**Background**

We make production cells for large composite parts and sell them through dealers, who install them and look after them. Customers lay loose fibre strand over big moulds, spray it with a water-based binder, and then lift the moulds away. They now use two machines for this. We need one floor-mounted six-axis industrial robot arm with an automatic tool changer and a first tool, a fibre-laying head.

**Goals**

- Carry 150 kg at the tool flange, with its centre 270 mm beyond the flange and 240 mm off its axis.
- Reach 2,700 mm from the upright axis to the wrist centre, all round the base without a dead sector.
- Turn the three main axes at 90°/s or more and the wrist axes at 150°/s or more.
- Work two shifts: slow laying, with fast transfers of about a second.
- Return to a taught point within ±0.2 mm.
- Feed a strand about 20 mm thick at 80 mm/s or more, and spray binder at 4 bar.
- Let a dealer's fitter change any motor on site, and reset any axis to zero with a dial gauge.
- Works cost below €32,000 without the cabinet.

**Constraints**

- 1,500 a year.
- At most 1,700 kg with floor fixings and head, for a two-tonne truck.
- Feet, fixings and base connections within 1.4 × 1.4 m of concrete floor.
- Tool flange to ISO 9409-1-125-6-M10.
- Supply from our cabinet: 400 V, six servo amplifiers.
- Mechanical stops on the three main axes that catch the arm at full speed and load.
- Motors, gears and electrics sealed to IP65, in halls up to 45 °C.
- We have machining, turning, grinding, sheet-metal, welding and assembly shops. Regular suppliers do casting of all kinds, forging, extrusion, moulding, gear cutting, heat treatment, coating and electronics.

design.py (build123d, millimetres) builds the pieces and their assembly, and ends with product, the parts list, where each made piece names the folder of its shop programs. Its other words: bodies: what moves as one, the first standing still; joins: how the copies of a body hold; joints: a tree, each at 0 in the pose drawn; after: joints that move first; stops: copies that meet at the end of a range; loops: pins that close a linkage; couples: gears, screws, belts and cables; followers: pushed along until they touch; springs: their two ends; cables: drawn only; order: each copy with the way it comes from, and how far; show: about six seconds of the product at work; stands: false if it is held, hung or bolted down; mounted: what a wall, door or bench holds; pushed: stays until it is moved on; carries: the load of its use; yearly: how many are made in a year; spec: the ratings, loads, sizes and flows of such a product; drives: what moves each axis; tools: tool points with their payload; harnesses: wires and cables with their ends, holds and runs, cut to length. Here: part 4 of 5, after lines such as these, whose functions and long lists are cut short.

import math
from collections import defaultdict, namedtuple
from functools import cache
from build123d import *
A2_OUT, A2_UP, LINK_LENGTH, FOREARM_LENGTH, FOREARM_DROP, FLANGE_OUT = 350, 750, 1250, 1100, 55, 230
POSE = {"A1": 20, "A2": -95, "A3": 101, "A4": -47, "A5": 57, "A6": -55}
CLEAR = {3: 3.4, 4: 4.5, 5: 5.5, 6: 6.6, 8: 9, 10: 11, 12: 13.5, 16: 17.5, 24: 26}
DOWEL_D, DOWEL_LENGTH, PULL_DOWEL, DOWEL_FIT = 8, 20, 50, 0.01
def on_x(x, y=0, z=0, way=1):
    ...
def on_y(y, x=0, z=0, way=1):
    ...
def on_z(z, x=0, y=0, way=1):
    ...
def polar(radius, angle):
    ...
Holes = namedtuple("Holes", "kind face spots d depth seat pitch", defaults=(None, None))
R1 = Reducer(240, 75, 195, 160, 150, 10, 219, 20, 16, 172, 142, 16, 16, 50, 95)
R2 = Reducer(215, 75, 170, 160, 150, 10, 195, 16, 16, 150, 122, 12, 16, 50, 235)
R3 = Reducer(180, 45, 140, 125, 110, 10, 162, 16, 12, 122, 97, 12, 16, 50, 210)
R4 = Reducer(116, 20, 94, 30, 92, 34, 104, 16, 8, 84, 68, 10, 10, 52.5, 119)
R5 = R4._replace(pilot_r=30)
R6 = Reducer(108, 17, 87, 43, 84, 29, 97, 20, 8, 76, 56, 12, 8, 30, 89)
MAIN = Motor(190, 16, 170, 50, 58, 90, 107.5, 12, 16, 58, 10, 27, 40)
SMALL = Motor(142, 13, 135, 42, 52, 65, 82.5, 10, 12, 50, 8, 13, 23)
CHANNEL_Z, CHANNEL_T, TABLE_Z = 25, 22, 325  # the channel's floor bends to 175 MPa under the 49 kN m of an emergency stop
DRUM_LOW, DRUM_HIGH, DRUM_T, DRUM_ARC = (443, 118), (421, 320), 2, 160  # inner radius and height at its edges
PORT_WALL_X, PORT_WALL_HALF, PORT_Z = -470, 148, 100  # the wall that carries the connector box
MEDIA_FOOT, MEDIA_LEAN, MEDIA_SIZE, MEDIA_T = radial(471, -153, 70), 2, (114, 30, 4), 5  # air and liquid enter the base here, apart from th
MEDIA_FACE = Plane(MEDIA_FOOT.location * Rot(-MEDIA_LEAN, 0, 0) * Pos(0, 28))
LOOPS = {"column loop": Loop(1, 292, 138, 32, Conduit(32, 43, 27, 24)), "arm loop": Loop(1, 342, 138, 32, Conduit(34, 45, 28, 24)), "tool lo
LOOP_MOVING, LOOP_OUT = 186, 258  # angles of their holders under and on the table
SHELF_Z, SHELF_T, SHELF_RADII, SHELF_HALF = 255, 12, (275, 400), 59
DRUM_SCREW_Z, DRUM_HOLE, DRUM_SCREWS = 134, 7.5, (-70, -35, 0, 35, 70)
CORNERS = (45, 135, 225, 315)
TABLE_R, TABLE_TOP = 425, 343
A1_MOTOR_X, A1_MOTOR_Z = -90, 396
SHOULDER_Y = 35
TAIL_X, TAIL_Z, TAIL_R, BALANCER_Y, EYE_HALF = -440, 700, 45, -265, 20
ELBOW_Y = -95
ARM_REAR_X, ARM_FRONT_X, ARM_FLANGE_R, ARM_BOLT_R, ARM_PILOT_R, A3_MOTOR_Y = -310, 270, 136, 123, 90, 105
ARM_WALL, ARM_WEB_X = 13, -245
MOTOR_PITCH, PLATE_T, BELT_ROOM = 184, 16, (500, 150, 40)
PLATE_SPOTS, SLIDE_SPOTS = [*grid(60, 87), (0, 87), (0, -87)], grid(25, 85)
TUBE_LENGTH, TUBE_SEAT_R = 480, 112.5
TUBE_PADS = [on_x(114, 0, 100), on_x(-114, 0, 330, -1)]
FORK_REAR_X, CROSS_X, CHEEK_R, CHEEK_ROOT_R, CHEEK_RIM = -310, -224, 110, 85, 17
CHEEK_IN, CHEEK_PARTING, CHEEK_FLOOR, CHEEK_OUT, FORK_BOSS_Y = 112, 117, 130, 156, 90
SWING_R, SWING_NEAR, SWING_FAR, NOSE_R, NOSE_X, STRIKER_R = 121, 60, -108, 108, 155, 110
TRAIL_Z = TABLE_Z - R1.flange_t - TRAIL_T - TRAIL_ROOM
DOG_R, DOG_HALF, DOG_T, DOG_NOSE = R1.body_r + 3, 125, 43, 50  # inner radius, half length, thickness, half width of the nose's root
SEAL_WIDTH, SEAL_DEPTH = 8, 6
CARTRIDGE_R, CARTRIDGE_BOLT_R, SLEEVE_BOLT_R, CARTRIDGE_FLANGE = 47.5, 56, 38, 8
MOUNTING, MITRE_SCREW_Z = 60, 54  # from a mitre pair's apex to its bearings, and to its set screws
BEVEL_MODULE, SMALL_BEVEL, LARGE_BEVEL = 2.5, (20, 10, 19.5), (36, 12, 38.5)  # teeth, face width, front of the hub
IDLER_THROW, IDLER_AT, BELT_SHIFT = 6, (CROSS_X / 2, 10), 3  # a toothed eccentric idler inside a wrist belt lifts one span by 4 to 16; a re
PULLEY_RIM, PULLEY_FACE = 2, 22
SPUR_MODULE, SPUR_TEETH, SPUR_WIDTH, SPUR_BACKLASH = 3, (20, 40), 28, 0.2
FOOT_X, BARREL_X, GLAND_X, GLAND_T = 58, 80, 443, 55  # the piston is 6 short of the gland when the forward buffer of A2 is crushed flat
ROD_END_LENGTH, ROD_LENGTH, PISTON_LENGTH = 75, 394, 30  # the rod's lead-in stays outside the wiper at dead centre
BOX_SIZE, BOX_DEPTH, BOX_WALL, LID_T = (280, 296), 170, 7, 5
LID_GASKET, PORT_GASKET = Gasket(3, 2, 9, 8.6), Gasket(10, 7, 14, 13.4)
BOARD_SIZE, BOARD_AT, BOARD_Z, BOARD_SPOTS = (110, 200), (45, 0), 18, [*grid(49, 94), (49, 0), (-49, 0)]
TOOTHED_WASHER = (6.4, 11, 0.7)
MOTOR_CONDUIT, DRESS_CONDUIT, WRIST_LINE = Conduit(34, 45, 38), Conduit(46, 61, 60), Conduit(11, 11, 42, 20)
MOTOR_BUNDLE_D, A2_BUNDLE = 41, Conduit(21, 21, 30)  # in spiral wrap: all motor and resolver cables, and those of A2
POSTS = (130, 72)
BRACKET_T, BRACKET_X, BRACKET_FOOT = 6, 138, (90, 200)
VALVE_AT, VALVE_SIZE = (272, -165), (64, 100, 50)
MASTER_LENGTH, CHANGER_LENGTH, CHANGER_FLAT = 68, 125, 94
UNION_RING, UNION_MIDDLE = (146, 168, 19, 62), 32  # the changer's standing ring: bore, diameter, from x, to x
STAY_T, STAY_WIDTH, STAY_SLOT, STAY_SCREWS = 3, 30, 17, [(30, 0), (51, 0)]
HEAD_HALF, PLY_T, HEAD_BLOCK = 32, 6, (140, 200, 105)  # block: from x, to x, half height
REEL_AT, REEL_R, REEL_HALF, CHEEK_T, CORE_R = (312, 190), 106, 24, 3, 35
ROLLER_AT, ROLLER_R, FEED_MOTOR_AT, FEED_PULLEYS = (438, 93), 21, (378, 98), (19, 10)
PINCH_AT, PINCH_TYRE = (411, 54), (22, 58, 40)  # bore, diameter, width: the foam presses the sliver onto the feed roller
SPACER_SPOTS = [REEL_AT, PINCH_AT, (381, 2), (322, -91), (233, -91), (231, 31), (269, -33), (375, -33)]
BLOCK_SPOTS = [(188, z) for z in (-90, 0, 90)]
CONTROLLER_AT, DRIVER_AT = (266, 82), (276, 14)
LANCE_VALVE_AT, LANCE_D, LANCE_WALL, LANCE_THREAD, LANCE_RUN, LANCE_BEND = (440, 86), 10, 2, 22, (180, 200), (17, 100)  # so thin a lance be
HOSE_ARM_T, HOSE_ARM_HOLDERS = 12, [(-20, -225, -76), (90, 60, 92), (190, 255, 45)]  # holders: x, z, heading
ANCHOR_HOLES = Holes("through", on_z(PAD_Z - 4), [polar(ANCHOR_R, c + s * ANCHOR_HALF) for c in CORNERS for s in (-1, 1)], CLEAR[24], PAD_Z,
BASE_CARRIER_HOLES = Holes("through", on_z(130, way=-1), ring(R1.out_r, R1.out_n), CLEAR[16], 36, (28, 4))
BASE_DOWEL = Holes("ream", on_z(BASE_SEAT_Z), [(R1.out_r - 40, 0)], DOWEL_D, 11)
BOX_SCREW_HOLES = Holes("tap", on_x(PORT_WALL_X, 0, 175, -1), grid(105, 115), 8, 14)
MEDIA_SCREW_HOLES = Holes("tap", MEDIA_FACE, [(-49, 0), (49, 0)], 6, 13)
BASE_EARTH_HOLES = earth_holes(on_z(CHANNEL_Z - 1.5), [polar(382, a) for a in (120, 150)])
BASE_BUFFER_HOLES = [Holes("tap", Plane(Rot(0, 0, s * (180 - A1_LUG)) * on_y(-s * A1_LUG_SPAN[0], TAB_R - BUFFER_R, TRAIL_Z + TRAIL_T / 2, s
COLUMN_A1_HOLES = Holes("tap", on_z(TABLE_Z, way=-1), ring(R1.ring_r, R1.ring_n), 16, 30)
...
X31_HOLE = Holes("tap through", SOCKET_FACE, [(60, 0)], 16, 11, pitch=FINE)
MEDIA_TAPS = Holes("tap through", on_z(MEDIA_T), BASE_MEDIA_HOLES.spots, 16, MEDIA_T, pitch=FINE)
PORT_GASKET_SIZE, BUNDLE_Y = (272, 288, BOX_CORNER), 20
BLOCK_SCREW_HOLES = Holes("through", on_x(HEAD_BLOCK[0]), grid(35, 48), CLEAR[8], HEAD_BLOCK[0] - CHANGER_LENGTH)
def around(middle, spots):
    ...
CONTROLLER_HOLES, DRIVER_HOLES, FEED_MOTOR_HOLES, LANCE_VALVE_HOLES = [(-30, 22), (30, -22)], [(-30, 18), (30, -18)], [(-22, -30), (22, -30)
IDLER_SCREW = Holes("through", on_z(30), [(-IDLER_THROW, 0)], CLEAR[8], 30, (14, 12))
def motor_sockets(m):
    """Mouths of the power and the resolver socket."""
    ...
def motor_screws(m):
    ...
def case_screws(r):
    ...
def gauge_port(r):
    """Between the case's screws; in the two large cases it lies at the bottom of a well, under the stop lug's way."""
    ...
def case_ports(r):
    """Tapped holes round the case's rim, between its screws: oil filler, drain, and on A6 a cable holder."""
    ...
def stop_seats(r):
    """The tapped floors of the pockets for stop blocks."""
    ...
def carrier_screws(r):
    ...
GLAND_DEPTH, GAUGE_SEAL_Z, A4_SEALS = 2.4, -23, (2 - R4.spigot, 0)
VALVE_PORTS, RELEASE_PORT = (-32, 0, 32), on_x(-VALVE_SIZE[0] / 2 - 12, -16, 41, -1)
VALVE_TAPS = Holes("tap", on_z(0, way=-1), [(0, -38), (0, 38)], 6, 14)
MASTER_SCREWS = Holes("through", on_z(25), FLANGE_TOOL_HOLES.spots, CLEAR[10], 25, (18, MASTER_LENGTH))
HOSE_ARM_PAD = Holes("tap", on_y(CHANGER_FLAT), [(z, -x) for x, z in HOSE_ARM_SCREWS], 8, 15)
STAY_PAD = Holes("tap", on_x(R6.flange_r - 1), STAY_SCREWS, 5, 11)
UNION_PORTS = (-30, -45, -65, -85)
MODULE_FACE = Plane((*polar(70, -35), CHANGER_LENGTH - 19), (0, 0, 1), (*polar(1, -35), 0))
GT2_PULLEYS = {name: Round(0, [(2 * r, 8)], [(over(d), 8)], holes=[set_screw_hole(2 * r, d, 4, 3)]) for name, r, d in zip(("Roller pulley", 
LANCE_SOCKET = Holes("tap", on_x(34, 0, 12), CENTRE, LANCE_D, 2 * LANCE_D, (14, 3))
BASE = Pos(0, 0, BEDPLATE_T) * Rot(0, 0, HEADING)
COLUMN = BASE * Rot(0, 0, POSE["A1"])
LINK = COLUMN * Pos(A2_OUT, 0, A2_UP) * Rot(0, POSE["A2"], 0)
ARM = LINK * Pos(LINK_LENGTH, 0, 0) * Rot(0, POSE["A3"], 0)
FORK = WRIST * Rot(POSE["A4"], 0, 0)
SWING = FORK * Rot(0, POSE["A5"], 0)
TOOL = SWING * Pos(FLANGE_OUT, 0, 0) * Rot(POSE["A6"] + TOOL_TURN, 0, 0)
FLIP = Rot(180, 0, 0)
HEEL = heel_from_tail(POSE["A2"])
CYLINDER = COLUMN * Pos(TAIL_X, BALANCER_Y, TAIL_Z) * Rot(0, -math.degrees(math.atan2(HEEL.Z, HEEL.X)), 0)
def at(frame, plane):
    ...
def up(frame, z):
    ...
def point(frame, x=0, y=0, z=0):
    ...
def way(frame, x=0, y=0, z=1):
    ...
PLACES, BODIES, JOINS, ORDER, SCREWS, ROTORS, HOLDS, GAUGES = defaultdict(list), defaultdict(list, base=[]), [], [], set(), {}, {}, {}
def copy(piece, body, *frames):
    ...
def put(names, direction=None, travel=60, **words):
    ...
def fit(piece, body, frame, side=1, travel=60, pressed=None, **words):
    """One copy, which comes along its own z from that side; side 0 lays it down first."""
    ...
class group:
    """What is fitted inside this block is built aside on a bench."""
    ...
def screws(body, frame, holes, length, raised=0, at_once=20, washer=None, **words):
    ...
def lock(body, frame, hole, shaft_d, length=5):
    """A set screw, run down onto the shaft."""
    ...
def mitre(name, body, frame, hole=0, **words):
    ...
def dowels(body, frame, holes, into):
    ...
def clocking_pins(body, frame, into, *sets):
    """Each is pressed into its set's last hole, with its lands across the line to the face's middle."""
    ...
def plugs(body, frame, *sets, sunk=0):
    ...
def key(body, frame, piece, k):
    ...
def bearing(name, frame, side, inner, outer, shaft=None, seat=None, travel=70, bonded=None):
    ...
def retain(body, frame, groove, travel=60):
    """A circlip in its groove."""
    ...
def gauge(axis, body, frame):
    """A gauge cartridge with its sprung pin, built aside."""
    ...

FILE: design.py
def reducer(axis, r, case, carrier, crank):
    """A reducer with its seals, plugs, gauge cartridge and stops; case, carrier and crank are each (body, frame)."""
    body, frame = case
    with group(f"{axis} reducer") as unit:
        parts = copy(f"{axis} reducer case", *case) + copy(f"{axis} reducer carrier", *carrier) + copy(f"{axis} reducer input", *crank) + copy(f"{axis} output seal", body, up(frame, r.length - 2 - SEAL_WIDTH))
        if r is R3:
            parts += copy("A3 input seal", body, up(frame, SEAL_WIDTH - r.spigot) * FLIP)
        if r is R4:
            rear = up(frame, A4_SEALS[0] + SEAL_WIDTH) * FLIP
            parts += copy("A4 rear seal", body, rear) + copy("A4 input seal", carrier[0], rear, up(frame, A4_SEALS[1]))
        put(parts)
        fit(f"Spigot seal {2 * r.spigot_r}", body, up(frame, -5), 0, in_place="opened")
        for port in case_ports(r)[:2]:
            fit("Oil plug", body, at(frame, port.face), travel=30)
        if r is not R1:
            port = at(frame, gauge_port(r).face)
            fit("Gauge seal", body, up(port, GAUGE_SEAL_Z), 0, in_place="opened")
            put(gauge(axis, body, port), way(port), 70)
        for k, seat in enumerate(at(frame, holes.face) for holes in stop_seats(r)):
            fit("Stop block", body, seat, travel=20)
            screws(body, seat, BLOCK_HOLES, 50)
            for holes in [BLOCK_BUFFER_HOLES[k]] if r is R2 else BLOCK_BUFFER_HOLES:
                fit("A2 buffer" if r is R2 else "Stop buffer", body, at(seat, holes.face), travel=12)
    return unit


def motor(axis, m, body, frame, rotor, turn=0, wheel=None):
    """A servomotor, with the wheel (name, place, set screw) that is keyed and locked to its shaft."""
    size = "Main" if m is MAIN else "Wrist"
    ROTORS[axis] = (frame, m)
    with group(f"{axis} motor") as unit:
        shaft = copy(f"{size} motor rotor", rotor, frame * Rot(0, 0, turn))
        put(shaft + [name for part in ("stator", "brake", "resolver") for name in copy(f"{size} motor {part}", body, frame)])
        if wheel:
            hub = up(frame * Rot(0, 0, turn), wheel[1])
            fit(wheel[0], rotor, hub, travel=70)
            lock(rotor, hub, wheel[2], 2 * m.shaft_r)
    return unit


def seal_with(name, size, face, spots):
    fit(f"{name} gasket", "base", up(face, (size.fitted - size.free) / 2))
    put(copy(f"{name} spacer", "base", *(face * Pos(*spot) for spot in spots)), way(face), 20)


def holder(name, conduit, body, frame, turn, post=None, **words):
    if post:
        fit(post[0], body, frame, travel=30)
        frame = up(frame, post[1])
    frame = frame * Rot(0, 0, turn)
    kind = "Loop clamp" if any(conduit is loop.tube for loop in LOOPS.values()) else "Conduit holder"
    HOLDS[name] = {"by": fit(f"{kind} {conduit.bore}", body, frame, travel=25, **words), "at": point(frame, z=conduit.height), "along": way(frame, 1, 0, 0)}


def cartridge(body, housing, frame, shaft, piece, shaft_frame, gear=None):
    """A cross shaft of the wrist in its bearings, with its seal and mitre gear."""
    with group(body) as unit:
        seat = fit(housing, "fork", frame, 0)
        axle = fit(shaft, body, shaft_frame, travel=170)
        bearing("6004", up(frame, SEAT_OUT), 1, body, "fork", axle, seat)
        retain("fork", frame, *CARTRIDGE.grooves)
        fit("Shaft seal", "fork", up(frame, 1), pressed=seat)
        if gear:
            bearing("6004", up(frame, SEAT_IN), -1, body, "fork", axle, seat)
            fit("Bevel shim", body, up(frame, SEAT_IN - 2), -1)
        key(body, shaft_frame, piece, 0)
        key(body, shaft_frame, piece, 1)
        if gear:
            mitre(gear, body, up(shaft_frame, -CHEEK_FLOOR))
    return unit


# Swing housing
NOSE, PITCH_AXIS = at(SWING, on_x(0)), at(SWING, on_y(0))
FLANGE_FACE = up(NOSE, FLANGE_OUT) * Rot(0, 0, POSE["A6"])
A6_INPUT = NOSE * Rot(0, 0, 180)
with group("A6 input") as a6_input:
    axle = fit("A6 input shaft", "A6 input", A6_INPUT, 0)
    bearing("6206", up(NOSE, A6_BEARING_X), 1, "A6 input", "swing", axle, "Swing housing-1")
    bearing("6004", up(NOSE, MOUNTING), -1, "A6 input", "swing", axle, "Swing housing-1")
    fit("Bevel shim", "A6 input", up(NOSE, MOUNTING - 2), -1)
    for k in (0, 1):
        key("A6 input", A6_INPUT, A6_INPUT_SHAFT, k)
A6_CASE, A5_CASE = up(NOSE, NOSE_X), up(PITCH_AXIS, SWING_NEAR) * Rot(0, 0, 180)
a6_reducer = reducer("A6", R6, ("swing", A6_CASE * Rot(0, 0, 180)), ("flange", A6_CASE * Rot(0, 0, POSE["A6"])), ("A6 input", up(A6_INPUT, NOSE_X)))
a5_reducer = reducer("A5", R5, ("swing", A5_CASE), ("fork", at(FORK, on_y(SWING_NEAR))), ("A5 input", at(FORK, on_y(SWING_NEAR))))
with group("flange") as flange_group:
    clocking_pins("flange", FLANGE_FACE, fit("Tool flange", "flange", FLANGE_FACE, 0), FLANGE_DOWEL)
with group("swing") as swing_group:
    housing = fit("Swing housing", "swing", SWING, 0)
    clocking_pins("swing", SWING, housing, SWING_A5_DOWEL, SWING_A6_DOWEL)
    bearing("61819", up(PITCH_AXIS, SWING_FAR + SEAL_WIDTH), -1, "fork", "swing", "Bearing cartridge-3", housing)
    fit("Swing seal", "swing", up(PITCH_AXIS, SWING_FAR + SEAL_WIDTH) * FLIP, pressed=housing)
    plugs("swing", SWING, SWING_OIL_HOLE)
    plugs("swing", SWING, SWING_FIXTURE_HOLES, sunk=8)
    put(a6_input, way(NOSE), 160)
    retain("swing", NOSE, A6_CLIP_GROOVE)
    mitre("Small mitre gear", "A6 input", A6_INPUT, 1, path=[[-42 * v for v in way(NOSE)], [150 * v for v in way(PITCH_AXIS)]])  # through the seat of the A5 reducer
    put(a6_reducer, way(NOSE), 70)
    screws("swing", A6_CASE, case_screws(R6), 35)
    put(flange_group, way(NOSE))
    screws("flange", FLANGE_FACE, FLANGE_SCREW_HOLES, 35)
    put(a5_reducer, way(PITCH_AXIS), 110)
    screws("swing", A5_CASE, case_screws(R5), 40)

# Fork
ROOT = at(FORK, on_x(CROSS_X, way=-1))
with group("pinion shaft") as pinion_group:
    axle = fit("A6 pinion shaft", "A6 shaft", ROOT, 0)
    bearing("6804", up(ROOT, QUILL.inner[-2][1]), -1, "A6 shaft", "A5 shaft", axle, "A5 quill-1", 220)
with group("quill") as quill_group:
    seat = fit("Root cartridge", "fork", ROOT, 0)
    quill = fit("A5 quill", "A5 shaft", ROOT, travel=90)
    bearing("61909", up(ROOT, MOUNTING), -1, "A5 shaft", "fork", quill, seat)
    bearing("61909", up(ROOT, ROOT_S - 4), 1, "A5 shaft", "fork", quill, seat, 170)
    retain("fork", ROOT, *ROOT_CARTRIDGE.grooves, travel=150)
    fit("Quill seal", "fork", up(ROOT, ROOT_END - SEAL_WIDTH), travel=150, pressed=seat)
    fit("Quill shim", "A5 shaft", up(ROOT, MOUNTING - 2), -1)
    for k in (0, 1):
        key("A5 shaft", ROOT, QUILL, k)
    mitre("Quill mitre gear", "A5 shaft", ROOT, 1)
    put(pinion_group, way(ROOT), 240)  # a sleeve presses on its bearing's outer ring
    bearing("6804", up(ROOT, MOUNTING), -1, "A6 shaft", "A5 shaft", axle, quill, bonded=axle)
    fit("Pinion seal", "A5 shaft", up(ROOT, PINION_SHAFT.outer[-3][1]), pressed=quill)
    fit("Bevel shim", "A6 shaft", up(ROOT, MOUNTING - 2), -1)
    for k in (0, 1):
        key("A6 shaft", ROOT, PINION_SHAFT, k)
    mitre("Small mitre gear", "A6 shaft", ROOT)
SEATS = [at(FORK, holes.face) for holes in FORK_CARTRIDGE_HOLES]
AXLES = [SEATS[0] * Rot(0, 0, 180 / LARGE_BEVEL[0]), SEATS[1], SEATS[2] * Rot(0, 0, 180 / SMALL_BEVEL[0]), at(SWING, FORK_CARTRIDGE_HOLES[3].face) * Rot(0, 0, 180 / SMALL_BEVEL[0])]
IDLERS = {name: at(FORK, holes.face) * Pos(*IDLER_AT) for name, holes in zip(("A5 idler", "A6 idler"), FORK_IDLER_HOLES)}
CROSS_BODIES = ["A5 cross shaft", "A5 input", "A6 cross shaft", "A6 pitch shaft"]
cartridges = [cartridge(CROSS_BODIES[0], "Bearing cartridge", SEATS[0], "A5 cross shaft", LARGE_CROSS_SHAFT, AXLES[0], "Large mitre gear"),
              cartridge(CROSS_BODIES[1], "Pilot sleeve", SEATS[1], "A5 input shaft", A5_INPUT_SHAFT, AXLES[1]),
              *(cartridge(CROSS_BODIES[k], "Bearing cartridge", SEATS[k], "A6 cross shaft", SMALL_CROSS_SHAFT, AXLES[k], "Small mitre gear") for k in (2, 3))]
with group("fork") as fork_group:
    housing = fit("Fork", "fork", FORK, 0)
    fit("Root dowel", "fork", up(FORK * places(FORK_REAR_DOWEL)[0], -FORK_REAR_DOWEL.depth), travel=25, pressed=housing)
    plugs("fork", FORK, FORK_OIL_HOLES)
    plugs("fork", FORK, *FORK_FIXTURE_HOLES, sunk=CHEEK_FLOOR - CHEEK_IN - PLUG_LENGTH)
    for holes in FORK_BUFFER_HOLES:
        fit("A5 buffer", "fork", at(FORK, holes.face), travel=15)
    put(quill_group, way(ROOT), 110)
    put(swing_group, way(SWING, 1, 0, 0), 280)
    fit("Pull dowel", "fork", up(FORK * places(FORK_CARRIER_DOWEL)[0], -PULL_DOWEL), pressed=housing)
    screws("fork", FORK, FORK_CARRIER_HOLES, 60, 2, washer="Washer M10")
    for k, unit in enumerate(cartridges):
        put(unit, way(SEATS[k]), 160)
        screws("fork", FORK, FORK_CARTRIDGE_HOLES[k], 20, CARTRIDGE_FLANGE)
        wheel = up(AXLES[k], SHAFT_END) * FLIP if k % 2 else up(AXLES[k], PULLEY_Z)
        fit("Wrist pulley", CROSS_BODIES[k], wheel, -1 if k % 2 else 1)
        lock(CROSS_BODIES[k], wheel, pulley_screw(WRIST_PULLEY), slip(20))
    for side, idler in zip((1, -1), IDLERS):
        fit("Wrist belt", "fork", at(FORK, on_y(side * (CHEEK_FLOOR + PULLEY_Z + PULLEY_RIM + 0.2), way=side)), 0, in_place="wound")  # endless: hooked behind one pulley's rim and slid onto the other
        put(copy("Idler hub", "fork", IDLERS[idler]) + copy("Idler roller", idler, IDLERS[idler]), way(IDLERS[idler]))
        screws("fork", IDLERS[idler], IDLER_SCREW, 45)
        cover = at(FORK, on_y(side * CHEEK_OUT, way=side))
        fit("Cheek cover", "fork", cover)
        screws("fork", cover, COVER_HOLES, 35)
TUBE = at(ARM, ARM_FRONT_HOLES.face)
A4_CASE = up(TUBE, TUBE_LENGTH)
A4_CARRIER = A4_CASE * Rot(0, 0, POSE["A4"])
a4_reducer = reducer("A4", R4, ("arm", A4_CASE), ("fork", A4_CARRIER), ("A4 shaft", A4_CASE))
with group("wrist") as wrist_group:
    clocking_pins("arm", TUBE, fit("Wrist tube", "arm", TUBE, 0), TUBE_FRONT_DOWEL)
    put(a4_reducer, way(TUBE), 80)
    screws("arm", A4_CASE, case_screws(R4), 40)
    put(fork_group, way(TUBE), 220)
    screws("fork", A4_CARRIER, carrier_screws(R4), 80)

# Arm
SHAFTS = at(ARM, SHAFT_LINE)
INNER_SHAFTS = SHAFTS * Rot(0, 0, POSE["A4"])
with group("A4 tube") as a4_tube:
    axle = fit("A4 drive tube", "A4 shaft", SHAFTS, 0)
    bearing("61813", up(SHAFTS, ARM_WEB_X), -1, "A4 shaft", "arm", axle, "Arm housing-1")
    for k in (0, 1):
        key("A4 shaft", SHAFTS, A4_TUBE, k)
    wheel = up(SHAFTS, A4_BELT_X + PULLEY_LENGTH) * FLIP
    fit("A4 tube pulley", "A4 shaft", wheel)
    lock("A4 shaft", wheel, pulley_screw(A4_TUBE_PULLEY), A4_TUBE.outer[0][0])
with group("A5 tube") as a5_tube:
    axle = fit("A5 drive tube", "A5 shaft", INNER_SHAFTS, 0)
    bearing("61810", up(SHAFTS, A4_BELT_X), -1, "A5 shaft", "A4 shaft", axle, "A4 tube pulley-1")
    key("A5 shaft", INNER_SHAFTS, A5_TUBE, 0)
    wheel = up(INNER_SHAFTS, A5_BELT_X + PULLEY_LENGTH) * FLIP
    fit("A5 tube pulley", "A5 shaft", wheel)
    lock("A5 shaft", wheel, pulley_screw(A5_TUBE_PULLEY), A5_TUBE.outer[0][0])
ELBOW, A3_MOTOR, PLATE = at(ARM, on_y(ELBOW_Y, way=-1)), at(ARM, on_y(A3_MOTOR_Y, way=-1)) * Rot(0, 0, 180), at(ARM, ARM_REAR_HOLES.face)
REAR = {axis: SHAFTS * Pos(spot, 0, MOTOR_X) * Rot(0, 0, -90) for axis, spot in MOTOR_SPOTS.items()}
A1_MOTOR, A2_MOTOR = at(COLUMN, on_z(A1_MOTOR_Z, A1_MOTOR_X, way=-1)) * Rot(0, 0, 180), up(at(COLUMN, COLUMN_A2_HOLES.face), -R2.spigot) * Rot(0, 0, 180)

motors = {"A1": motor("A1", MAIN, "column", A1_MOTOR, "A1 rotor", 180 / SPUR_TEETH[0], ("A1 pinion", 0, *A1_PINION.holes)),
          "A2": motor("A2", MAIN, "column", A2_MOTOR, "A2 rotor", 180),
          "A3": motor("A3", MAIN, "arm", A3_MOTOR, "A3 rotor", 180),
          "A4": motor("A4", SMALL, "arm", REAR["A4"], "A4 rotor", 0, ("A4 motor pulley", SHAFT_SHOULDER + A4_MOTOR_PULLEY.hub, pulley_screw(A4_MOTOR_PULLEY))),
          "A5": motor("A5", SMALL, "arm", REAR["A5"], "A5 rotor", 0, ("A5 motor pulley", SHAFT_SHOULDER + A5_MOTOR_PULLEY.hub, pulley_screw(A5_MOTOR_PULLEY))),
          "A6": motor("A6", SMALL, "arm", REAR["A6"], "A6 shaft", 90 + POSE["A4"], ("A6 drive tube", -MOTOR_X, *A6_TUBE.holes))}
SLIDES = {axis: PLATE * Rot(0, 0, turn) * Pos(MOTOR_PITCH, 0, PLATE_LAND) for axis, turn in (("A4", 0), ("A5", 180))}
for axis, slide in SLIDES.items():
    with group(f"{axis} slide") as unit:
        put(motors[axis])
        fit("Motor slide", "arm", slide, -1, 90)
        screws("arm", REAR[axis], motor_screws(SMALL), 25)
    motors[axis] = unit
a3_reducer = reducer("A3", R3, ("arm", ELBOW), ("link", at(LINK, on_y(ELBOW_Y, LINK_LENGTH, way=-1))), ("A3 rotor", ELBOW))
with group("arm") as arm_group:
    housing = fit("Arm housing", "arm", ARM, 0)
    clocking_pins("arm", ARM, housing, ARM_A3_DOWEL, ARM_FRONT_DOWEL, ARM_REAR_DOWELS)
    dowels("arm", ARM, ARM_REAR_DOWELS._replace(spots=ARM_REAR_DOWELS.spots[:1]), housing)
    fit("Friction shim", "arm", at(ARM, ARM_A3_HOLES.face))
    put(a3_reducer, way(ELBOW), 250)
    screws("arm", ELBOW, case_screws(R3), 55)
    put(motors["A3"], way(A3_MOTOR, z=-1), 90)
    screws("arm", A3_MOTOR, motor_screws(MAIN), 40)
    put(wrist_group, way(TUBE))
    screws("arm", TUBE, TUBE_REAR_HOLES, 45, 2, 4, "Washer M10")
    put(a4_tube, way(PLATE), 1060)  # the tubes go in one by one: each is led by its taper, and turned by hand until its key enters
    put(a5_tube, way(PLATE), 1020)
    for axis, x in (("A4", A4_BELT_X), ("A5", A5_BELT_X)):
        fit("Motor belt", "arm", SHAFTS * Pos(max(MOTOR_SPOTS[axis], 0), 0, x + 1), 0, in_place="wound")  # endless: it lies slack until its motor's pulley goes in
    fit("Motor plate", "arm", PLATE)
    screws("arm", PLATE, PLATE_SCREW_HOLES._replace(spots=PLATE_SPOTS), 35)
    for axis, slide in SLIDES.items():
        put(motors[axis], way(PLATE), 90)
        screws("arm", slide, Holes("through", on_z(SLIDE_T), SLIDE_SPOTS, CLEAR[8], SLIDE_T), 35, 1.6, washer="Washer M8")
    put(motors["A6"], way(PLATE), 1000)
    screws("arm", REAR["A6"], motor_screws(SMALL), 30)
    put(copy("Belt cover", "arm", *(PLATE * Pos(side * BELT_WINDOW_X, 0, PLATE_T) for side in (1, -1))), way(PLATE), 250)
    screws("arm", PLATE, PLATE_COVER_HOLES, 12, BELT_COVER_T)

# Column and base
TURNTABLE, SHOULDER_FACE = at(COLUMN, COLUMN_A1_HOLES.face), at(COLUMN, COLUMN_A2_HOLES.face)
a1_reducer = reducer("A1", R1, ("column", TURNTABLE), ("base", at(BASE, COLUMN_A1_HOLES.face)), ("A1 input", TURNTABLE))
a2_reducer = reducer("A2", R2, ("column", SHOULDER_FACE), ("link", at(LINK, on_y(SHOULDER_Y, way=-1))), ("A2 rotor", SHOULDER_FACE))
with group("A1 gearing") as a1_gearing:
    put(a1_reducer)
    fit("A1 wheel", "A1 input", TURNTABLE, -1)
    fit("Circlip", "A1 input", up(TURNTABLE, A1_WHEEL.start - CIRCLIP[2] - 0.05), -1, travel=10)
with group("column") as column_group:
    column = fit("Column", "column", COLUMN, 0)
    clocking_pins("column", COLUMN, column, COLUMN_A1_DOWEL)
    plugs("column", COLUMN, COLUMN_OIL_HOLE)
    put(gauge("A1", "column", at(COLUMN, COLUMN_GAUGE_HOLE.face)), way(COLUMN), 40)
    put(a1_gearing, way(TURNTABLE), 80)
    fit("Stop dog", "column", up(TURNTABLE, R1.flange_t - DOG_T), travel=150)
    screws("column", TURNTABLE, case_screws(R1), 80)
    for name, loop in LOOPS.items():
        holder(f"{name} top", loop.tube, "column", COLUMN * Rot(0, 0, loop.side * LOOP_MOVING) * Pos(loop.radius, 0, TABLE_Z + 2) * FLIP, 90)
with group("foot") as foot_group:
    base = fit("Base", "base", BASE, 0)
    clocking_pins("base", BASE, base, BASE_DOWEL)
    for name, loop in LOOPS.items():
        spot = BASE * Rot(0, 0, loop.side * loop.foot) * Pos(loop.radius, 0, CHANNEL_Z)
        holder(f"{name} foot", loop.tube, "base", spot, 90, side=0, path=[[0, 0, 30], [(360 - loop.radius) * v for v in way(spot, 1, 0, 0)], [0, 0, 300]])  # past the stop lugs
    for holes in BASE_BUFFER_HOLES:
        fit("A1 buffer", "base", at(BASE, holes.face), travel=12)
    fit("Stop ring", "stop ring", up(BASE, TRAIL_Z), travel=110)
    fit("Loop shelf", "base", up(BASE, SHELF_Z), travel=110)
    screws("base", up(BASE, SHELF_Z), SHELF_HOLES, 16)
    put(column_group, way(BASE), 220)
    screws("base", BASE, BASE_CARRIER_HOLES, 65)

# Counterbalance
STROKE = at(CYLINDER, on_x(0))
PISTON_X = HEEL.length - ROD_END_LENGTH - ROD_LENGTH
ROD = up(STROKE, PISTON_X)
with group("piston") as piston_group:
    fit("Piston rod", "piston", ROD, 0)
    piston = fit("Piston", "piston", ROD, -1)
    fit("Piston seal", "piston", up(ROD, SEAL_GROOVE[1]), 0, pressed=piston, in_place="opened")  # stretched into its groove, not pressed
    fit("Guide band", "piston", up(ROD, GUIDE_GROOVE[1] + 0.1), 0, in_place="wound")
with group("counterbalance") as balancer_group:
    gland = fit("Balancer gland", "cylinder", CYLINDER, 0)
    fit("Rod bush", "cylinder", up(STROKE, GLAND_X + ROD_SEAL[1]), -1, pressed=gland)
    fit("Rod seal", "cylinder", up(STROKE, GLAND_X + GLAND_ROOM[1]), -1, pressed=gland)
    fit("Rod wiper", "cylinder", up(STROKE, GLAND_X + GLAND_T) * FLIP, -1, pressed=gland)
    fit("Barrel seal", "cylinder", up(STROKE, GLAND_X + GLAND_SEAL[1] / 2), -1)
    put(piston_group, way(STROKE, z=-1), 150)
    put(copy("Balancer barrel", "cylinder", CYLINDER), way(STROKE, z=-1), 360)
    screws("cylinder", CYLINDER, GLAND_HOLES, 70)
    put(foot := copy("Balancer foot", "cylinder", CYLINDER), way(STROKE, z=-1), 30)
    screws("cylinder", CYLINDER, FOOT_HOLES, 40)
    fit("Tail bush", "cylinder", at(CYLINDER, on_y(-EYE_HALF)), pressed=foot[0])
    fit("Grease nipple", "cylinder", at(CYLINDER, FOOT_NIPPLE.face), travel=15)
    for place in places(GLAND_PORTS):
        fit("Accumulator", "cylinder", CYLINDER * place, travel=30)
    for piece, end in zip(("Filling valve", "Bursting plug", "Pressure gauge"), GLAND_ENDS):
        fit(piece, "cylinder", at(CYLINDER, end.face), travel=25)
    put(copy("Rod end", "piston", CYLINDER * Pos(HEEL.length, 0, 0)), way(STROKE), 60)  # filled and charged only when it is pinned on, with the link arm upright

# Fibre head
CHANGER, MID = at(TOOL, on_x(0)), at(TOOL, on_y(0, way=-1))
OUTER = HEAD_HALF + PLY_T


def on_plate(spots, d, z, outward):
    return Holes("through", on_z(z, way=outward), [(x, outward * y) for x, y in spots], d, 0)


with group("reel") as reel_group:
    REEL = MID * Pos(*REEL_AT)
    fit("Reel core", "reel", REEL, 0)
    for holes in REEL_CORE.holes:
        fit("Reel cheek", "reel", at(REEL, holes.face))
        screws("reel", REEL, holes, 12, CHEEK_T)
ROLLER, FEED_MOTOR, VALVE = MID * Pos(*ROLLER_AT), MID * Pos(*FEED_MOTOR_AT, -OUTER), MID * Pos(*LANCE_VALVE_AT, OUTER)
with group("roller") as roller_group:
    fit("Roller shaft", "roller", ROLLER * FLIP, 0)
    fit("Feed roller", "roller", ROLLER, travel=90)
    lock("roller", ROLLER, *FEED_ROLLER.holes, 8, 12)
with group("pinch roller") as pinch_group:
    PINCH = MID * Pos(*PINCH_AT)
    core = fit("Pinch core", "pinch roller", PINCH, 0)
    fit("Pinch tyre", "pinch roller", up(PINCH, -PINCH_TYRE[2] / 2), travel=70, pressed=core)
with group("drive plate") as drive_plate:
    plate = fit("Head plate", "flange", up(MID, -OUTER), 0)
    fit("Roller bush", "flange", up(ROLLER, -HEAD_HALF), pressed=plate)
    put(copy("Feed motor", "flange", FEED_MOTOR) + copy("Feed motor shaft", "feed motor", FEED_MOTOR), way(MID, z=-1), 30)
    screws("flange", MID, on_plate(around(FEED_MOTOR_AT, FEED_MOTOR_HOLES), 3, -HEAD_HALF, 1), 12)
    for piece, middle, holes in (("Head controller", CONTROLLER_AT, CONTROLLER_HOLES), ("Feed driver", DRIVER_AT, DRIVER_HOLES)):
        spots = around(middle, holes)
        put(copy("Board spacer", "flange", *(MID * Pos(*spot, -OUTER - 10) for spot in spots)), way(MID, z=-1), 20)
        screws("flange", MID, on_plate(spots, 3, -HEAD_HALF, 1), 10)
        fit(piece, "flange", MID * Pos(*middle, -OUTER - 10) * FLIP)
        screws("flange", MID, on_plate(spots, 3, -OUTER - 11.6, -1), 6)
LANCE = VALVE * Pos(LANCE_SOCKET.face.origin) * Pos(-LANCE_SOCKET.depth, 0, 0)
LANCE_TIP = LANCE * Pos(LANCE_RUN[0], LANCE_BEND[1]) * Rot(0, 0, LANCE_BEND[0]) * Pos(LANCE_RUN[1], -LANCE_BEND[1])
with group("lance plate") as lance_plate:
    plate = fit("Head plate", "flange", up(MID, HEAD_HALF), 0)
    fit("Roller bush", "flange", up(ROLLER, HEAD_HALF) * FLIP, pressed=plate)
    fit("Lance valve", "flange", VALVE)
    screws("flange", MID, on_plate(around(LANCE_VALVE_AT, LANCE_VALVE_HOLES), 3, HEAD_HALF, -1), 12)
    put(copy("Lance", "flange", LANCE), way(LANCE, 1, 0, 0), 30)
    fit("Nozzle", "flange", at(LANCE_TIP, on_x(0)), travel=30)
with group("head") as head_group:
    put(copy("Changer tool side", "flange", CHANGER) + copy("Changer module", "flange", at(CHANGER, MODULE_FACE)))  # the module comes screwed on
    put(copy("Head block", "flange", TOOL), way(CHANGER), 30)
    screws("flange", TOOL, BLOCK_SCREW_HOLES, 30)
    put(drive_plate, way(MID, z=-1), 60)
    put(copy("Head spacer", "flange", *(MID * Pos(*spot) for spot in SPACER_SPOTS)), way(MID), 40)
    screws("flange", MID, on_plate(SPACER_SPOTS + BLOCK_SPOTS, 5, -OUTER, -1), 16)
    put(reel_group, way(MID), 80)
    put(roller_group, way(MID), 60)
    put(pinch_group, way(MID), 80)
    put(lance_plate, way(MID), 60)
    screws("flange", MID, on_plate(SPACER_SPOTS + BLOCK_SPOTS, 5, OUTER, 1), 16)
    for piece, body, wheel in (("Roller pulley", "roller", up(ROLLER, -71)), ("Feed pulley", "feed motor", up(FEED_MOTOR, OUTER - 71) * Rot(0, 0, -90))):
        fit(piece, body, wheel, -1)
        lock(body, wheel, *GT2_PULLEYS[piece].holes, round(GT2_PULLEYS[piece].inner[0][0]), 4)
    FEED = Vector(*ROLLER_AT) - Vector(*FEED_MOTOR_AT)
    fit("Feed belt", "flange", up(ROLLER, -70) * Rot(0, 0, math.degrees(math.atan2(FEED.Y, FEED.X))), 0, in_place="wound")  # endless: it goes on with its pulleys

# Connector box
PORT_WALL = at(BASE, BOX_SCREW_HOLES.face)
BOX = up(PORT_WALL, PORT_GASKET.fitted)
BOARD, LID = BOX * Pos(*BOARD_AT, BOARD_Z), up(BOX, BOX_DEPTH + LID_GASKET.fitted)
X30, X31, MEDIA = at(BOX, X30_FACE), BOX * places(X31_HOLE)[0], at(BASE, MEDIA_FACE)
with group("media plate") as media_group:
    fit("Media plate", "base", MEDIA, 0)
    for piece, place in zip(("Hose union", "Hose union", "Tool socket"), places(MEDIA_TAPS)):
        fit(piece, "base", MEDIA * place, travel=30)
VALVES = at(ARM, on_x(BRACKET_X + BRACKET_T, *VALVE_AT))
with group("valves") as valve_group:
    fit("Valve bracket", "arm", ARM, 0)
    fit("Valve block", "arm", VALVES)
    screws("arm", VALVES, VALVE_TAPS, 16, BRACKET_T)

# Erection, from the floor up
BEDS = [BASE * Rot(0, 0, corner) for corner in CORNERS]
put(bedplates := copy("Bedplate", "base", *BEDS))
for piece, bed, plate in zip(("Locating pin", "Sword pin"), BEDS[::2], bedplates[::2]):
    fit(piece, "base", bed * places(BEDPLATE_PIN_HOLE)[0], travel=20, pressed=plate)
put(foot_group, way(BASE), 100)
for place in places(ANCHOR_HOLES):
    fit("Washer M24", "base", BASE * place)
    fit("Base bolt", "base", up(BASE * place, 4), travel=100)
anchors = []
for bed in BEDS:  # the floor is drilled through the plates, which the base holds in place
    anchors += [fit("Floor anchor", "base", bed * place, 0, path=[[0, 0, 200], [300 * v for v in way(bed, 1, 0, 0)]]) for place in places(BEDPLATE_ANCHORS)]
put(motors["A1"], way(BASE), 400)
screws("column", A1_MOTOR, motor_screws(MAIN), 35)
clocking_pins("column", COLUMN, column, COLUMN_A2_DOWEL)
put(a2_reducer, way(SHOULDER_FACE), 300)
screws("column", SHOULDER_FACE, case_screws(R2), 80)
put(motors["A2"], way(SHOULDER_FACE, z=-1), 300)
screws("column", A2_MOTOR, motor_screws(MAIN), 35)
with group("link arm") as link_group:
    link = fit("Link arm", "link", LINK, 0)
    clocking_pins("link", LINK, link, LINK_A2_DOWEL, LINK_A3_DOWEL)
put(link_group, way(SHOULDER_FACE), 300)
screws("link", LINK, LINK_A2_HOLES, 65)
put(arm_group, way(LINK, 0, 1, 0), 200)
screws("link", LINK, LINK_A3_HOLES, 65)
TAIL_FACE, HEEL_FACE = at(COLUMN, TAIL), at(LINK, HEEL_HOLES.face)
fit("Tail pin", "column", TAIL_FACE, travel=140, pressed=column)
put(balancer_group, way(TAIL_FACE), 300, turn={"at": point(CYLINDER), "axis": way(CYLINDER, 0, 1, 0), "angle": 12})  # slid onto the pin, then swung up into the heel
fit("Pin retainer", "column", at(TAIL_FACE, TAIL_PIN.holes[0].face))
screws("column", TAIL_FACE, TAIL_PIN.holes[0], 30, RETAINER.outer[0][1])
fit("Heel pin", "link", HEEL_FACE, travel=180)
screws("link", HEEL_FACE, HEEL_PIN.holes[0], 25)
put(valve_group, way(ARM, 0, 1, 0), 60)
screws("arm", ARM, ARM_BRACKET_HOLES, 20, BRACKET_T)
dowels("flange", FLANGE_FACE, FLANGE_PIN_HOLE, "Tool flange-1")
UNION = up(NOSE, FLANGE_OUT) * Rot(0, 0, -90)
put(copy("Changer master", "flange", CHANGER) + copy("Changer ring", "swing", UNION), way(CHANGER))
screws("flange", CHANGER, MASTER_SCREWS, 40)
put(head_group, way(CHANGER), 60)
HOSE_ARM = at(TOOL, on_y(-CHANGER_FLAT, way=-1))
fit("Hose arm", "flange", HOSE_ARM)
screws("flange", CHANGER, HOSE_ARM_PAD, 25, HOSE_ARM_T)
holder("fork", WRIST_LINE, "fork", at(FORK, FORK_HOLDER_HOLE.face), 0)
holder("nose", WRIST_LINE, "swing", at(PLACES["A6 reducer case"][0], case_ports(R6)[-1].face), 70)
fit("Torque stay", "swing", at(UNION, STAY_PAD.face), 0, path=[[40 * v for v in way(UNION, 1, 0, 3)]])
screws("swing", UNION, STAY_PAD, 12, STAY_T)
TABLE = up(COLUMN, TABLE_TOP)
for name, spot in (("column loop", COLUMN_LOOP_OUT), ("arm loop", ARM_LOOP_OUT)):
    holder(f"{name} out", LOOPS[name].tube, "column", TABLE * Pos(*spot), LOOP_OUT + 96)
holder("shoulder", MOTOR_CONDUIT, "column", TABLE * Pos(*SHOULDER_POST), -8, ("Head post", POSTS[1]))  # the heel passes over it when the rear buffer of A2 is crushed
holder("rim", A2_BUNDLE, "column", at(COLUMN, COLUMN_RIM_HOLE.face), 55)
holder("hub", MOTOR_CONDUIT, "link", at(LINK, LINK_POST_HOLES[0].face), 0, ("Hub post", POSTS[0]))
holder("elbow", MOTOR_CONDUIT, "link", at(LINK, LINK_POST_HOLES[1].face), 0, ("Head post", POSTS[1]))
for name, holes, turn in zip(("arm nose", "arm rear"), ARM_HOLDER_HOLES, (125, 150)):
    holder(name, MOTOR_CONDUIT, "arm", at(ARM, holes.face), turn)
for k, angle in enumerate(DRESS_ANGLES):
    holder(f"table {k + 1}", DRESS_CONDUIT, "column", TABLE * Pos(*polar(DRESS_R, angle)), angle + 90)
for name, holes in zip(("link low", "link high"), LINK_BOSS_HOLES):
    holder(name, DRESS_CONDUIT, "link", at(LINK, holes.face), 0)
for name, conduit, pad, turn in zip(("forearm top", "forearm under"), (DRESS_CONDUIT, WRIST_LINE), TUBE_PADS, (90, -90)):
    holder(name, conduit, "arm", at(TUBE, pad), turn)
for name, (x, z, turn) in zip(("hose start", "hose middle", "hose end"), HOSE_ARM_HOLDERS):
    holder(name, DRESS_CONDUIT, "flange", HOSE_ARM * Pos(x, z, HOSE_ARM_T), turn)
seal_with("Port", PORT_GASKET, PORT_WALL, BOX_SCREW_HOLES.spots)
fit("Connector box", "base", BOX)
screws("base", BASE, BOX_SCREW_HOLES, 25, PORT_GASKET.fitted + BOX_WALL + 1)
fit("Motor socket X30", "base", X30)
screws("base", BOX, X30_HOLES, 12, 4)
fit("Data socket X31", "base", X31, travel=30)
put(media_group, way(MEDIA), 30)
screws("base", BASE, MEDIA_SCREW_HOLES, 16, MEDIA_T)
OVER_RIM = {"path": [[0, 0, 140], [250 * v for v in way(BASE, *polar(1, LOOPS["arm loop"].foot), 0)]]}  # into the ring channel, while the drum is off
for body, frame, holes, words in (("base", BOX, BOX_EARTH_HOLE, {}), ("base", BASE, BASE_EARTH_HOLES, OVER_RIM), ("column", COLUMN, COLUMN_EARTH_HOLES, {}),
                                  *(("link", LINK, holes, {}) for holes in LINK_EARTH_HOLES), ("arm", ARM, ARM_EARTH_HOLE, {})):
    screws(body, frame, holes, 12, TOOTHED_WASHER[2] + 1, washer="Toothed washer", **words)
put(copy("Board standoff", "base", *(BOARD * Pos(*spot, -10) for spot in BOARD_SPOTS)), way(BOX), 30)
fit("Resolver board", "base", BOARD, travel=180)
screws("base", BOARD, Holes("through", on_z(1.6), BOARD_SPOTS, 3, 0), 6)
for middle in DRUM_MIDDLES:
    put(copy("Drum half", "base", BASE * Rot(0, 0, middle)), way(BASE, *polar(1, middle), 0), 300)
    for a in DRUM_SCREWS:
        fit("Drum screw", "base", at(BASE, drum_face(middle + a, DRUM_T + 0.12)), travel=25)
seal_with("Box", LID_GASKET, up(BOX, BOX_DEPTH), LID_SPOTS)
fit("Box lid", "base", LID)
screws("base", LID, Holes("through", on_z(LID_T), LID_SPOTS, 6, 0), 20)

# ---- Wiring. The cabinet (400 V three-phase, 14 kVA, six amplifiers, two-channel stop circuit) is separate; the cables end at X30 and X31.
# Motors 1 to 3: amplifiers 1 to 3, 400 V, 10.5 A at rated power and 19 A at standstill torque, through X30 and a cable each with four cores of 6 mm2 (30 A).
# Motors 4 to 6: amplifiers 4 to 6, 5.5 A and 9 A, four cores of 1.5 mm2 (13 A). The amplifiers limit the peaks to a second or so, and the cabinet holds their fuses.
# Brakes: the cabinet's 24 V brake outputs, 1 A each, on two more cores of each motor cable; a stop cuts the amplifiers and lets the brakes fall.
# Resolvers and winding sensors: J1 to J6 of the resolver board, which has an exciter for each, and takes 24 V (0.3 A at most, behind its own 1 A fuse) and its RS-422 link through X31.
# Earth: leads of 6 mm2 from X30 to the connector box and to the base, from there to the column, the link arm and the arm housing, each end on a screw of its own with a toothed washer.
# Each motor cable's earth core and screen go from the earth bar of X30 to its motor's frame. No motor cable enters the wrist.
# Tool: 24 V 1.5 A (fused at 2 A in the cabinet), CAN bus, air and spray liquid, from the media plate through the dress pack to the valve terminal and the changer.
# The terminal's three valves switch the liquid, the lance valve's pilot air, and the air that releases the changer, whose sensors report on the bus.
def end(on, by, frame, **words):
    return {"on": on, "by": by, "at": point(frame), "out": way(frame), **words}


def holds(*names):
    return {name: HOLDS[name] for name in names}


def breakout(frame, place, along):
    return {"at": point(frame, *place), "along": way(frame, *along)}


def led(frame, *spots):
    return [point(frame, *spot) for spot in spots]


def in_conduit(conduit, *via):
    return {"via": list(via), "cover": f"conduit {conduit.bore}"}


def drum_loop(name, rolling, rising, last):
    """A tube folded into a U in the drum's ring channel, which rolls along as A1 turns, and then rises through the table to its last hold."""
    side, radius, foot, fold, tube = LOOPS[name]
    low, high = CHANNEL_Z + tube.height, TABLE_Z + 2 - tube.height
    fold, top, bend = fold + side * POSE["A1"] / 2, LOOP_MOVING + side * POSE["A1"], (high - low) / 2
    path = [(foot + (fold - foot) * k / 5, low) for k in range(1, 6)]
    path += [(fold - math.degrees(x / radius), low + bend + z) for x, z in (polar(bend, a) for a in (-45, 0, 45))]
    path += [(fold + (top - fold) * k / 8, high) for k in range(8)]
    slot = point(COLUMN, *polar(radius + 8 * (side > 0), side * 222), (TABLE_Z + TABLE_TOP) / 2)
    return in_conduit(tube, f"{name} foot", rolling, *(point(BASE, *polar(radius, side * angle), z) for angle, z in path), f"{name} top", rising, slot, last)


def motor_cores(k):
    """Net, place among the stripped cores, terminal at X30, size, colour and current."""
    size, amps = (6, 19) if k < 4 else (1.5, 9)
    pins = [f"X30.{7 * (k - 1) + pin}" for pin in range(1, 6)]
    cores = [*((f"{phase}{k}", pin, size, colour, amps) for phase, pin, colour in zip("UVW", pins, ("brown", "black", "grey"))), ("PE", f"earth bar.{k}", size, "green-yellow", 0),
             (f"BRAKE{k}+", pins[3], 0.5, "red", 1), (f"BRAKE{k}-", pins[4], 0.5, "blue", 1)]
    return [(net, str(6 * (k - 1) + place), *rest) for place, (net, *rest) in enumerate(cores, 1)]


def motor_tails(k):
    return [[net, terminal, f"jackets.{place}", f"{size} mm2 {colour} flex 600 V", amps] for net, place, terminal, size, colour, amps in motor_cores(k)]


def motor_cables(k):
    signals = zip((f"EXC{k}_P", f"EXC{k}_N", f"SIN{k}_P", f"SIN{k}_N", f"COS{k}_P", f"COS{k}_N", f"TEMP{k}_IN", "GND", "SCREEN"), ("white", "brown", "green", "yellow", "grey", "pink", "blue", "red", "black"))
    return [{"kind": f"6x{6.0 if k < 4 else 1.5} screened robot cable 600 V", "d": 14 if k < 4 else 9.5, "from": "jackets", "to": f"M{k}",  # four cores of that size and a thinner brake pair
             "cores": [[net, place, str(pin), f"{colour} {size} mm2", amps] for pin, (net, place, _, size, colour, amps) in enumerate(motor_cores(k), 1)]},
            {"kind": "9x0.14 screened twisted-pair robot cable", "d": 5.8, "from": f"J{k}", "to": f"R{k}",  # four pairs and the screen's drain wire
             "cores": [[net, str(pin + 1), str(pin + 1), colour, 0.05] for pin, (net, colour) in enumerate(signals)]}]


def tool_lines(first, second, hose):
    cores = [[net, str(pin + 1), str(pin + 1), colour, amps] for pin, (net, colour, amps) in enumerate((("TOOL24V", "brown", 1.5), ("BUS_H", "white", 0.05), ("TOOL0V", "blue", 1.5), ("BUS_L", "black", 0.05)))]
    return [{"kind": f"PU hose {hose}x{hose - 2} blue", "d": hose, "from": f"{first} liquid", "to": f"{second} liquid"}, {"kind": f"PU hose {hose}x{hose - 2} yellow", "d": hose, "from": f"{first} air", "to": f"{second} air"},
            {"kind": f"4x{0.5 if hose > 4 else 0.34} screened robot cable", "d": 6.5 if hose > 4 else 5, "from": f"{first} bus", "to": f"{second} bus", "cores": cores}]


def earth_end(on, frame, holes, k, turn):
    """A ring lug, whose lead leaves at that angle."""
    lug = frame * places(holes)[k] * Pos(0, 0, TOOTHED_WASHER[2]) * Rot(0, 0, turn)
    return {"on": on, "by": "ring M6", "at": point(lug), "out": way(lug, 1, 0, 0), "row": way(lug)}


def earth_wires(*pairs):
    return [["PE", first, second, "6 mm2 green-yellow flex"] for first, second in pairs]


def line_ends(name, on, frames):
    return {f"{name} {line}": end(piece, by, frame) for line, by, piece, frame in zip(LINES, ("fitting", "fitting", "M12 4", "fitting"), on, frames)}


LINES = ("liquid", "air", "bus", "release")
MOTOR_ENDS = {f"{letter}{k}": end(f"{'Main' if k < 4 else 'Wrist'} motor resolver-{(k - 1) % 3 + 1}", by, at(ROTORS[f"A{k}"][0], mouth), keyed=f"cut to length and marked A{k}")
              for k in range(1, 7) for letter, by, mouth in zip("MR", (f"M{ROTORS[f'A{k}'][1].plug} 6", "M17 9"), motor_sockets(ROTORS[f"A{k}"][1]))}
VALVE_IN, VALVE_OUT = ([at(VALVES, on_x(side * (VALVE_SIZE[0] / 2 + 12), y, VALVE_SIZE[2] / 2, side)) for y in VALVE_PORTS] for side in (1, -1))
HARNESSES = [
    {"name": "Motor set", "after": "Resolver board-1",
     "ends": {"X30": end("Connector box-1", "heavy-duty 42", X30 * Pos(0, -6, -X30_BACK) * FLIP, drawn="Motor socket X30-1", amps=40),
              "earth bar": end("Motor socket X30-1", "ferrule", at(X30, EARTH_BAR) * Pos(-6, 0), pitch=12, row=way(X30, 1, 0, 0)), "jackets": {"by": "strip", **breakout(BASE, (-525, BUNDLE_Y, PORT_Z), (1, 0, 0))},
              "base in": earth_end("Base-1", BASE, BASE_EARTH_HOLES, 0, 218), "base out": earth_end("Base-1", BASE, BASE_EARTH_HOLES, 1, 290),
              "column in": earth_end("Column-1", COLUMN, COLUMN_EARTH_HOLES, 0, 170), "column out": earth_end("Column-1", COLUMN, COLUMN_EARTH_HOLES, 1, -10),
              "link in": earth_end("Link arm-1", LINK, LINK_EARTH_HOLES[0], 0, -20), "link out": earth_end("Link arm-1", LINK, LINK_EARTH_HOLES[1], 0, 200), "arm in": earth_end("Arm housing-1", ARM, ARM_EARTH_HOLE, 0, 215),
              **{f"J{k}": {"board": "Resolver board-1", "ref": f"J{k}", "keyed": f"marked A{k}"} for k in range(1, 7)}, **MOTOR_ENDS},
     "holds": {**holds(*(f"{name} loop {place}" for name in ("column", "arm") for place in ("foot", "top", "out")), "shoulder", "rim", "hub", "elbow", "arm nose", "arm rear"),
               "port": breakout(BASE, (-487, BUNDLE_Y, PORT_Z), (1, 0, 0)), "channel": breakout(BASE, (-455, BUNDLE_Y, PORT_Z), (1, 0, 0)),
               "trough": breakout(COLUMN, (-230, -90, 500), (-1, 0.3, 0.4)), "rear": breakout(ARM, (-360, 270, 200), (-0.3, 1, -0.8))},
     "runs": [["X30", 160, "jackets", 38, "port"], ["earth bar", 135, "jackets"], *([f"J{k}", 290, point(BASE, -592, 50 - 10 * k, 160), "port"] for k in range(1, 7)),
              ["arm loop foot", 120, "base in"], ["base out", 120, "arm loop foot"], ["arm loop out", 160, "column in"], ["column out", 160, "arm loop out"],
              ["hub", 320, point(LINK, 125, -260, 20), "link in"], ["link out", 230, point(LINK, LINK_LENGTH - 125, -320, 30), "elbow"], ["rear", 370, "arm in"],
              {"via": ["port", 32, "channel", 305, "arm loop foot"], "cover": "spiral"}, {"via": ["channel", 325, "column loop foot"], "cover": "spiral"},
              drum_loop("column loop", 1660, 398, "column loop out"), drum_loop("arm loop", 1980, 456, "arm loop out"),
              in_conduit(MOTOR_CONDUIT, "arm loop out", 370, "shoulder", 690, *led(COLUMN, (350, -310, 500), (400, -385, 630), (400, -350, 730)), "hub", 1180, *led(LINK, (450, -290, 0), (850, -280, 0), (1000, -340, 0)), "elbow",
                         930, *led(ARM, (30, -345, 150), (200, -250, 200), (275, -115, 150)), "arm nose", 467, point(ARM, 20, 40, 235), "arm rear", 307, "rear"),
              {"via": ["column loop out", 520, *led(COLUMN, (30, -305, 380), (85, -270, 415), (55, -205, 450), (-20, -150, 458), (-110, -118, 475)), "trough", 545, *led(COLUMN, (-330, -50, 600), (-320, 70, 750)), "rim"], "cover": "spiral"},
              ["trough", 340, point(COLUMN, -380, -35, 575), "M1"], ["trough", 305, point(COLUMN, -340, 0, 590), "R1"], ["rim", 410, "M2"], ["rim", 450, "R2"],
              *(["rear", length, plug] for plug, length in {"M3": 315, "R3": 305, "M4": 230, "R4": 255, "M5": 535, "R5": 585, "M6": 355, "R6": 400}.items())],
     "cables": [cable for k in range(1, 7) for cable in motor_cables(k)],
     "wires": [*(tail for k in range(1, 7) for tail in motor_tails(k)), *earth_wires(("earth bar.7", "base in.1"), ("base out.1", "column in.1"), ("column out.1", "link in.1"), ("link out.1", "arm in.1"))]},
    {"name": "Data lead", "after": "Resolver board-1",
     "ends": {"J7": {"board": "Resolver board-1", "ref": "J7"}, "X31": end("Data socket X31-1", "solder", up(X31, -14) * FLIP, pitch=2, row=way(X31, 1, 0, 0))},
     "runs": [{"via": ["J7", 130, "X31"], "cover": "twisted"}],
     "wires": [[net, f"J7.{pin + 1}", f"X31.{pin + 1}", f"AWG22 {colour}", 0.3] for pin, (net, colour) in enumerate(zip(("+24V_IN", "GND", "TX_P", "TX_N", "RX_P", "RX_N"), ("red", "black", "white", "brown", "green", "yellow")))]},
    {"name": "Earth lead", "after": "Resolver board-1",
     "ends": {"earth bar": end("Motor socket X30-1", "ferrule", at(X30, EARTH_BAR) * Pos(42, 0)), "box": earth_end("Connector box-1", BOX, BOX_EARTH_HOLE, 0, 180)},
     "runs": [["earth bar", 160, "box"]],
     "wires": earth_wires(("earth bar.1", "box.1"))},
    {"name": "Dress pack", "after": "Resolver board-1",
     "ends": {**line_ends("base", ("Hose union-1", "Hose union-2", "Tool socket-1"), [up(MEDIA * place, -14) * FLIP for place in places(MEDIA_TAPS)]), **line_ends("valve", ["Valve block-1"] * 3, VALVE_IN)},
     "holds": holds("tool loop foot", "tool loop top", "table 1", "table 2", "table 3", "link low", "link high", "forearm top"),
     "runs": [*([f"base {line}", length, "tool loop foot"] for line, length in zip(LINES, (230, 255, 260))),
              drum_loop("tool loop", 2075, 557, "table 1"),
              in_conduit(DRESS_CONDUIT, "table 1", 343, "table 2", 443, point(COLUMN, *polar(DRESS_R + 10, 18), TABLE_TOP + 55), "table 3",
                         1020, *led(COLUMN, (340, -300, 410), (370, -450, 490), (370, -515, 650), (350, -515, 820)), "link low", 660, "link high",
                         1280, *led(ARM, (120, -480, -60), (300, -420, 70), (370, -250, 118)), "forearm top"),  # this loop stands higher, to follow all of A3's range
              *(["forearm top", length, point(ARM, 260, 240, 50), f"valve {line}"] for line, length in zip(LINES, (515, 505, 470)))],
     "cables": tool_lines("base", "valve", 8)},
    {"name": "Wrist loop",
     "ends": {**line_ends("valve", ["Valve block-1"] * 4, [*VALVE_OUT, at(VALVES, RELEASE_PORT)]), **line_ends("tool", ["Changer ring-1"] * 4, [at(UNION * Rot(0, 0, a), on_x(UNION_RING[1] / 2, 0, UNION_MIDDLE)) for a in UNION_PORTS])},
     "holds": holds("forearm under", "fork", "nose"),
     "runs": [*([f"valve {line}", length, point(ARM, 330, 230, -300), "forearm under"] for line, length in zip(LINES, (630, 620, 600, 605))),
              {"via": ["forearm under", 1130, *led(ARM, (600, -110, -340), (670, -130, -660), (760, -120, -320)), "fork", 860, *led(ARM, (930, -100, -260), (1000, -100, -500), (1050, -60, -340)), "nose"], "cover": "braid"},
              *(["nose", length, point(UNION, *polar(145, a), 5), f"tool {line}"] for line, length, a in zip(LINES, (165, 190, 255, 320), UNION_PORTS))],
     "cables": [*tool_lines("valve", "tool", 4), {"kind": "PU hose 4x2 black", "d": 4, "from": "valve release", "to": "tool release"}]},
    {"name": "Spray line",
     "ends": {"supply": end("Changer tool side-1", "fitting", at(CHANGER * Rot(0, 0, 150), on_x(76, 0, 105))), "valve": end("Lance valve-1", "fitting", VALVE * Pos(-8, 40, 24))},
     "holds": holds("hose start", "hose middle", "hose end"),
     "runs": [["supply", 315, *led(TOOL, (85, -65, -135), (20, -85, -155), (-25, -135, -145)), "hose start"],
              in_conduit(DRESS_CONDUIT, "hose start", 720, *led(TOOL, (20, -169, -315), (120, -169, -315), (160, -169, -210), (100, -169, -60)), "hose middle", 226, "hose end"),
              ["hose end", 370, *led(TOOL, (260, -169, 270), (390, -150, 180)), "valve"]],
     "cables": [{"kind": "PU hose 8x6 black", "d": 8, "from": "supply", "to": "valve"}]},
    {"name": "Air line",
     "ends": {"supply": end("Changer tool side-1", "fitting", at(CHANGER, on_x(-76, 0, 105, -1))), "valve": end("Lance valve-1", "fitting", at(VALVE, Plane((2, -45, 12), z_dir=(-34, -48, 0))))},
     "runs": [["supply", 810, *led(TOOL, (150, -10, -150), (205, -10, -230), (180, -10, -340), (250, -10, -330), (385, -10, -190)), "valve"]],
     "cables": [{"kind": "PU hose 6x4 blue", "d": 6, "from": "supply", "to": "valve"}]},
    {"name": "Head wires",
     "ends": {"module": end("Changer module-1", "JST XH 4", at(at(CHANGER, MODULE_FACE), on_y(47, 0, 22)), row=way(CHANGER)),
              "driver": end("Feed driver-1", "Dupont 8", MID * Pos(DRIVER_AT[0], DRIVER_AT[1] + 22, -OUTER - 20) * FLIP, row=way(MID, 1, 0, 0)),
              "controller": end("Head controller-1", "Dupont 6", MID * Pos(CONTROLLER_AT[0], CONTROLLER_AT[1] + 23.5, -OUTER - 20) * FLIP, row=way(MID, 1, 0, 0)),
              "motor": end("Feed motor-1", "lead", at(FEED_MOTOR, on_x(-26, -26, -12, -1)), pitch=3, row=way(MID, 0, 1, 0))},
     "holds": {"knot": breakout(TOOL, (270, 105, 70), (0, 0, 1))},
     "runs": [{"via": [name, length, "knot"], "cover": "twisted"} for name, length in {"module": 195, "driver": 55, "controller": 55, "motor": 110}.items()],
     "wires": [["TOOL24V", "module.1", "driver.1", "AWG24 red", 0.5], ["TOOL0V", "module.2", "driver.2", "AWG24 black", 0.5], ["BUS_H", "module.3", "controller.5", "AWG26 white", 0.05], ["BUS_L", "module.4", "controller.6", "AWG26 green", 0.05],
               ["FEED+", "driver.3", "motor.1", "AWG24 red", 0.3], ["FEED-", "driver.4", "motor.2", "AWG24 black", 0.3], ["HEAD5V", "driver.5", "controller.1", "AWG26 orange", 0.1],
               ["TOOL0V", "driver.6", "controller.2", "AWG26 black", 0.1], ["SPEED", "driver.7", "controller.3", "AWG26 yellow", 0.01], ["SENSE", "driver.8", "controller.4", "AWG26 brown", 0.01]]},
]


def copies(name, piece):
    return [place * piece for place in PLACES[name]]


if __name__ == "__main__":
    assembly = Compound(children=[
        *copies("A1 pinion", make_a1_pinion()),  # A1 pinion
        *copies("A1 wheel", make_a1_wheel()),  # A1 wheel
        *copies("A4 drive tube", make_a4_drive_tube()),  # A4 drive tube
        *copies("A4 motor pulley", make_a4_motor_pulley()),  # A4 motor pulley
        *copies("A4 tube pulley", make_a4_tube_pulley()),  # A4 tube pulley
        *copies("A5 cross shaft", make_a5_cross_shaft()),  # A5 cross shaft
        *copies("A5 drive tube", make_a5_drive_tube()),  # A5 drive tube
        *copies("A5 input shaft", make_a5_input_shaft()),  # A5 input shaft
        *copies("A5 motor pulley", make_a5_motor_pulley()),  # A5 motor pulley
        *copies("A5 quill", make_a5_quill()),  # A5 quill
        *copies("A5 tube pulley", make_a5_tube_pulley()),  # A5 tube pulley
        *copies("A6 cross shaft", make_a6_cross_shaft()),  # A6 cross shaft
        *copies("A6 drive tube", make_a6_drive_tube()),  # A6 drive tube
        *copies("A6 input shaft", make_a6_input_shaft()),  # A6 input shaft
        *copies("A6 pinion shaft", make_a6_pinion_shaft()),  # A6 pinion shaft
        *copies("Arm housing", make_arm_housing()),  # Arm housing
        *copies("Balancer barrel", make_balancer_barrel()),  # Balancer barrel
